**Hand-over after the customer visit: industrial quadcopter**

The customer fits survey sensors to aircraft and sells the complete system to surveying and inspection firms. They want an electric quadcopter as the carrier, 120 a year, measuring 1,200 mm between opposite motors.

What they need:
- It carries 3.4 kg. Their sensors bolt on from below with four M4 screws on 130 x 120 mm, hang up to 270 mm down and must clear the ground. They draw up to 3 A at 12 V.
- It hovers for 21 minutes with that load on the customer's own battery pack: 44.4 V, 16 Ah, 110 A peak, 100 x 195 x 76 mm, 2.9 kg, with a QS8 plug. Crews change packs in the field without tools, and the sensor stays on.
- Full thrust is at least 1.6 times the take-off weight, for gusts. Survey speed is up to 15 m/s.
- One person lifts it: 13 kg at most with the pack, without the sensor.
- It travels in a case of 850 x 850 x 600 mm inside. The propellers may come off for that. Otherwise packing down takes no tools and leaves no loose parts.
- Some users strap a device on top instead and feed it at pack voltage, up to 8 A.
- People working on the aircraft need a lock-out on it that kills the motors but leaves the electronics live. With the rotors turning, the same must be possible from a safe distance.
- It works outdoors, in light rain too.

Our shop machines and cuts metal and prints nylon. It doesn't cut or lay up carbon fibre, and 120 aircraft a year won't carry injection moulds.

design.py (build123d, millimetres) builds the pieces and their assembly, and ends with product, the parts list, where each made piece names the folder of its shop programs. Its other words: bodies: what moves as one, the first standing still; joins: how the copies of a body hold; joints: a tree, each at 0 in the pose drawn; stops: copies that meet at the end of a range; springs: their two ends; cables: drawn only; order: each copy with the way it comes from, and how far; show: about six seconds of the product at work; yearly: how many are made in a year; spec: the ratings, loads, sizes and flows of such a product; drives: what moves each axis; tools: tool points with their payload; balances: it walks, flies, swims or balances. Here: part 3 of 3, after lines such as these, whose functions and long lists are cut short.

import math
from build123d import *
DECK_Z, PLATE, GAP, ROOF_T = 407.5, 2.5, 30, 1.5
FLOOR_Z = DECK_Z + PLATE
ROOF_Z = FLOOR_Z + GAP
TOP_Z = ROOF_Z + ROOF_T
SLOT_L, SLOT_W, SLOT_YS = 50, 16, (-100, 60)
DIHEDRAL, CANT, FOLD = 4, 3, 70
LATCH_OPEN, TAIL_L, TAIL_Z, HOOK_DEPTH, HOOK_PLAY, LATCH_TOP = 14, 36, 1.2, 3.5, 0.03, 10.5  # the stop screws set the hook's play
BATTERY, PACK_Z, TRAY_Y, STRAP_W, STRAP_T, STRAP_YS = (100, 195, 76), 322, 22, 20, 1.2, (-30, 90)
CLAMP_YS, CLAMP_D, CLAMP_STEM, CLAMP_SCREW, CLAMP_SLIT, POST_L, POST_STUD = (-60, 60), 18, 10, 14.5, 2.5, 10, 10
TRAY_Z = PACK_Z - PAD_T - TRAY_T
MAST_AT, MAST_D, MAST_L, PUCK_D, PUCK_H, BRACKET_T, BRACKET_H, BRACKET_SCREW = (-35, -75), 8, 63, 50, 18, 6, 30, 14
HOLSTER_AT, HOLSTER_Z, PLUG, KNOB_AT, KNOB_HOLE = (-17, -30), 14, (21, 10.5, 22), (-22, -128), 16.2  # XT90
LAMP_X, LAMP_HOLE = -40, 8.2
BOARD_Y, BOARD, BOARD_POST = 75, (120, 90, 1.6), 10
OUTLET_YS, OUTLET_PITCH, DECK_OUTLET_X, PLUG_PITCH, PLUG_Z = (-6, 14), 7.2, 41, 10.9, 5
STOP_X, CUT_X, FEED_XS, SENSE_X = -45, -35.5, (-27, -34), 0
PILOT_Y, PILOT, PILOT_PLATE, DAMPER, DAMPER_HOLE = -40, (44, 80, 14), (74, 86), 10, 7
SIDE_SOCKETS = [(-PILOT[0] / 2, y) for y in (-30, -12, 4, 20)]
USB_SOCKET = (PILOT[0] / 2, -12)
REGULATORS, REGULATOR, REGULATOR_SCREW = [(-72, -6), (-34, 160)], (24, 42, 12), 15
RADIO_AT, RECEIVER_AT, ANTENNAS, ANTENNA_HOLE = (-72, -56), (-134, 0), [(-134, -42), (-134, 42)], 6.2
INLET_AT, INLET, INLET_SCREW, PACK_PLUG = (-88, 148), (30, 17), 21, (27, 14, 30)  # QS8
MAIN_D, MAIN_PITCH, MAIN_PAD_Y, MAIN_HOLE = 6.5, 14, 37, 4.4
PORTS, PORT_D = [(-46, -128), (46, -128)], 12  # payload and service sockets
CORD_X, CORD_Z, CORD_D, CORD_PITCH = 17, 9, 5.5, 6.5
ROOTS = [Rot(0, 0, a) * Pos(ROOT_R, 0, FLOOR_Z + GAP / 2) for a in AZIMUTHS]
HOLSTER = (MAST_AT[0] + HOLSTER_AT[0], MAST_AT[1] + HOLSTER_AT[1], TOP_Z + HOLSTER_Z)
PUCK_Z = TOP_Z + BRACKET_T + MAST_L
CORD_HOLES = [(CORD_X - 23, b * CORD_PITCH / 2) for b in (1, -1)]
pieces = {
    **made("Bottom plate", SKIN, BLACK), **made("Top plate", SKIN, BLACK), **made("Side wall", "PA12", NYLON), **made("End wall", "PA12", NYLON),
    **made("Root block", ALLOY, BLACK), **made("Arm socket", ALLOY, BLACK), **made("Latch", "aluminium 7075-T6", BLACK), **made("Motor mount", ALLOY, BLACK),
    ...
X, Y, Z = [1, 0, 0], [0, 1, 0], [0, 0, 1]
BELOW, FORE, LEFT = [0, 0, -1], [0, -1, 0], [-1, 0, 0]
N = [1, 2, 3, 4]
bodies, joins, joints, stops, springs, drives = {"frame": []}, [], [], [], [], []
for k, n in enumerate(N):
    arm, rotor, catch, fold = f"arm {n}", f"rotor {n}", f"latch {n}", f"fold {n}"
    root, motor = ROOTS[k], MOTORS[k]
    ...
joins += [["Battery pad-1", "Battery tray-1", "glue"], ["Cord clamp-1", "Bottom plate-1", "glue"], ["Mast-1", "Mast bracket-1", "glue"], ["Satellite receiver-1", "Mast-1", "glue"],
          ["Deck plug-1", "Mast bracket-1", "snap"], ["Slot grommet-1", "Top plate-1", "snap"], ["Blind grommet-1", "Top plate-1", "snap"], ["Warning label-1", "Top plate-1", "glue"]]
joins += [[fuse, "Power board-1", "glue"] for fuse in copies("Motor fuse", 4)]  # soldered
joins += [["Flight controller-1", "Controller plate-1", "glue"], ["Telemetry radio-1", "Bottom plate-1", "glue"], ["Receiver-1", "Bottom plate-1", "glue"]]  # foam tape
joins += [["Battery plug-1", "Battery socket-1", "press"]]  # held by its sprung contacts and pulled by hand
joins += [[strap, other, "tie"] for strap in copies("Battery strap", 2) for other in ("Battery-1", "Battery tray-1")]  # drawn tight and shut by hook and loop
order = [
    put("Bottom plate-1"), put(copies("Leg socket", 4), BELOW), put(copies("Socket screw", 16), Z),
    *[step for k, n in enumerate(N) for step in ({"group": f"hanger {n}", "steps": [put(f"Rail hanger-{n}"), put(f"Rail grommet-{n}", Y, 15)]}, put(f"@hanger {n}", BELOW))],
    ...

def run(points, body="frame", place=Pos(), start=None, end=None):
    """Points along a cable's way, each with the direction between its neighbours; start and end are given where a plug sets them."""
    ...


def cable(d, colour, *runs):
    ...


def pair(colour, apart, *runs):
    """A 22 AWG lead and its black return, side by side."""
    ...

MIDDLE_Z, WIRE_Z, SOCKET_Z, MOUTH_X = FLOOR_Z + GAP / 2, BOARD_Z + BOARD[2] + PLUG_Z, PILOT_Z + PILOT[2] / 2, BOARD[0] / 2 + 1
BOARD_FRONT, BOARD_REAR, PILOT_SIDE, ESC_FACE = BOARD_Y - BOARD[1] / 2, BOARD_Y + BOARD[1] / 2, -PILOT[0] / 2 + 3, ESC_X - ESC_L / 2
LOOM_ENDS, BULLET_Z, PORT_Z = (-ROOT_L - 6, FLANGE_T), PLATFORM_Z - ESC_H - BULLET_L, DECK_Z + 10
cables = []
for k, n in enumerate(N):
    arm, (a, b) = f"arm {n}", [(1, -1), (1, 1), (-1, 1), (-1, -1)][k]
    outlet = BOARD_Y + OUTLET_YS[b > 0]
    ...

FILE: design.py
for (side, colour), (hole_x, hole_y) in zip(((1, "red"), (-1, "black")), CORD_HOLES):
    x, y, z, step = INLET_AT[0], INLET_AT[1] + side * MAIN_PITCH / 2, FLOOR_Z - PACK_PLUG[2], side * MAIN_PITCH / 2
    cables += [cable(MAIN_D, colour, run([(step - 35, TRAY_Y + BATTERY[1] / 2, z - 22), (x + 22, y, z - 22)], start=Y, end=LEFT), run([(x, y, z - 2), (x, y, z)])),
               cable(MAIN_D, colour, run([(x, y, FLOOR_Z + 5), (x + 21, y, FLOOR_Z + 25)], start=Z, end=X),
                     run([(-30, y, FLOOR_Z + 25), (step, BOARD_Y + MAIN_PAD_Y, WIRE_Z - 1.5)], start=X, end=FORE))]
    x, y, z = DECK_OUTLET_X + side * OUTLET_PITCH / 2, SLOT_YS[0] - hole_y, FLOOR_Z + CORD_Z
    plug_y, plug_top = HOLSTER[1] - side * PLUG_PITCH / 2, HOLSTER[2] + PLUG[2]
    cables.append(cable(CORD_D, colour, run([(x, BOARD_FRONT - 1, WIRE_Z), (x + 10, -10, WIRE_Z), (x + 10, y + 26, z + 2), (CORD_X + 3, y, z)], start=FORE, end=LEFT),
                        run([(CORD_X - 3, y, z), (hole_x, y, TOP_Z)], start=LEFT, end=Z),
                        run([(-12, y - 1, 470), (-34, plug_y, plug_top + 19), (HOLSTER[0], plug_y, plug_top)], start=(-1, 0, 2), end=BELOW)))
side_y, low, edge_z = [PILOT_Y + y for _, y in SIDE_SOCKETS], FLOOR_Z + 6, WIRE_Z - 2
(five_x, five_y), (twelve_x, twelve_y) = REGULATORS
cables += [
    # the leads of stop button and satellite receiver lie in service loops in the nose
    *pair("yellow", Z, run([(STOP_X, BOARD_FRONT, edge_z), (STOP_X, -60, 420), (-64, -116, 418), (-62, -166, 416), (-20, -190, 416), (24, -176, 416), (16, -140, 414)], start=FORE, end=(-1, 1, 0)),
          run([(KNOB_AT[0] + 8, KNOB_AT[1], 414), (*KNOB_AT, TOP_Z - 20)], start=LEFT, end=Z)),
    *pair("grey", (1, -1, 0), run([(*MAST_AT, PUCK_Z), (*MAST_AT, ROOF_Z - 2)]),
          run([(-40, -86, 428), (-50, -150, 430), (-72, -178, 430), (-94, -152, 430), (-72, -110, 430), (-48, side_y[0] - 4, SOCKET_Z), (PILOT_SIDE, side_y[0], SOCKET_Z)], start=FORE, end=X)),
    *pair("yellow", Z, run([(RECEIVER_AT[0] + 9, 10, low), (-96, 20, 419), (-46, 18, 428), (CUT_X, BOARD_FRONT, edge_z)], start=X, end=Y)),
    *pair("red", Z, run([(FEED_XS[0], BOARD_FRONT, edge_z), (-38, 16, 417), (-60, 25, low), (five_x, five_y + REGULATOR[1] / 2, low)], start=FORE, end=FORE)),
    *pair("red", X, run([(FEED_XS[1], BOARD_REAR, edge_z), (twelve_x, twelve_y - REGULATOR[1] / 2, low + 2)], start=Y, end=Y)),
    *pair("grey", X, run([(SENSE_X, BOARD_FRONT, edge_z), (0, PILOT_Y + PILOT[1] / 2 - 3, SOCKET_Z)], start=FORE, end=FORE)),
    *pair("red", Y, run([(five_x + REGULATOR[0] / 2, side_y[3], low), (-42, side_y[3], 427), (PILOT_SIDE, side_y[3], SOCKET_Z)], start=X, end=X)),
    *pair("grey", Y, run([(RADIO_AT[0] + 12, side_y[1], low), (-42, side_y[1], 427), (PILOT_SIDE, side_y[1], SOCKET_Z)], start=X, end=X)),
    *pair("grey", Y, run([(RECEIVER_AT[0] + 9, -10, low), (-100, -24, 419), (-80, side_y[2], 428), (PILOT_SIDE, side_y[2], SOCKET_Z)], start=X, end=X)),
    *pair("red", X, run([(twelve_x - 8, twelve_y - REGULATOR[1] / 2, low), (-68, 118, 414), (-68, 40, 414), (-53, 16, 413), (-53, -90, 414), (-48, -118, 425), (*PORTS[0], PORT_Z)], start=FORE, end=BELOW)),
    *pair("grey", X, run([(0, PILOT_Y - PILOT[1] / 2 + 3, SOCKET_Z), (-16, -104, 428), (-40, -120, 426), (*PORTS[0], PORT_Z)], start=FORE, end=BELOW)),
    *pair("grey", (1, 1, 0), run([(USB_SOCKET[0] - 3, PILOT_Y + USB_SOCKET[1], SOCKET_Z), (40, -70, 433), (46, -116, 430), (*PORTS[1], PORT_Z)], start=X, end=BELOW)),
    # coaxial leads to the antennas
    cable(1.2, "black", run([(RADIO_AT[0] - 12, RADIO_AT[1], low), (-112, -48, 418), (ANTENNAS[0][0] + 5, ANTENNAS[0][1], 420), (*ANTENNAS[0], DECK_Z + 7)], start=LEFT, end=BELOW)),
    cable(1.2, "black", run([(RECEIVER_AT[0], RECEIVER_AT[1] + 18, low), (ANTENNAS[1][0], ANTENNAS[1][1] - 6, 420), (*ANTENNAS[1], DECK_Z + 7)], start=Y, end=BELOW)),
]
for a, root in ((1, ROOTS[1]), (-1, ROOTS[2])):
    cables += pair("red", (0, 1.4, 0), run([(twelve_x + a * REGULATOR[0] / 2, twelve_y - 8, low), (a * 70, 138, low + 2), (a * 104, 124, low + 2), (a * 122, 124, 417)], start=(a, 0, 0), end=(a, 1, 0)),
                   run([(LAMP_X - 6, 0, -6), (LAMP_X, 0, DECK_Z + 8 - MIDDLE_Z)], place=root, start=X, end=BELOW))

product = {
    "name": "Industrial quadcopter, 1200 mm", "yearly": 120, "pieces": pieces, "bodies": bodies, "joins": joins, "joints": joints, "stops": stops, "springs": springs,
    # The payload bolts to the four posts under the tray, M4 on 130 x 120 about the centre of lift, and stays on while the pack is changed.
    "drives": drives, "balances": True, "tools": [{"on": "Payload post-1", "at": [0, 0, TRAY_Z - POST_L], "payload_kg": 3.4}], "cables": cables, "order": order,
    "show": [{"move": {f"rotor {n}": 2160 for n in N}, "seconds": 3, "steady": True}, {"move": {f"latch {n}": LATCH_OPEN for n in N}, "seconds": 0.4},
             {"move": {f"fold {n}": FOLD for n in N}, "seconds": 1.3}, {"move": {f"fold {n}": 0 for n in N}, "seconds": 1.3}, {"move": {f"latch {n}": 0 for n in N}, "seconds": 0.4}],
    "spec": {"grams": 10600, "volts": 44.4, "watts": 1550, "run_hours": 0.35},
}
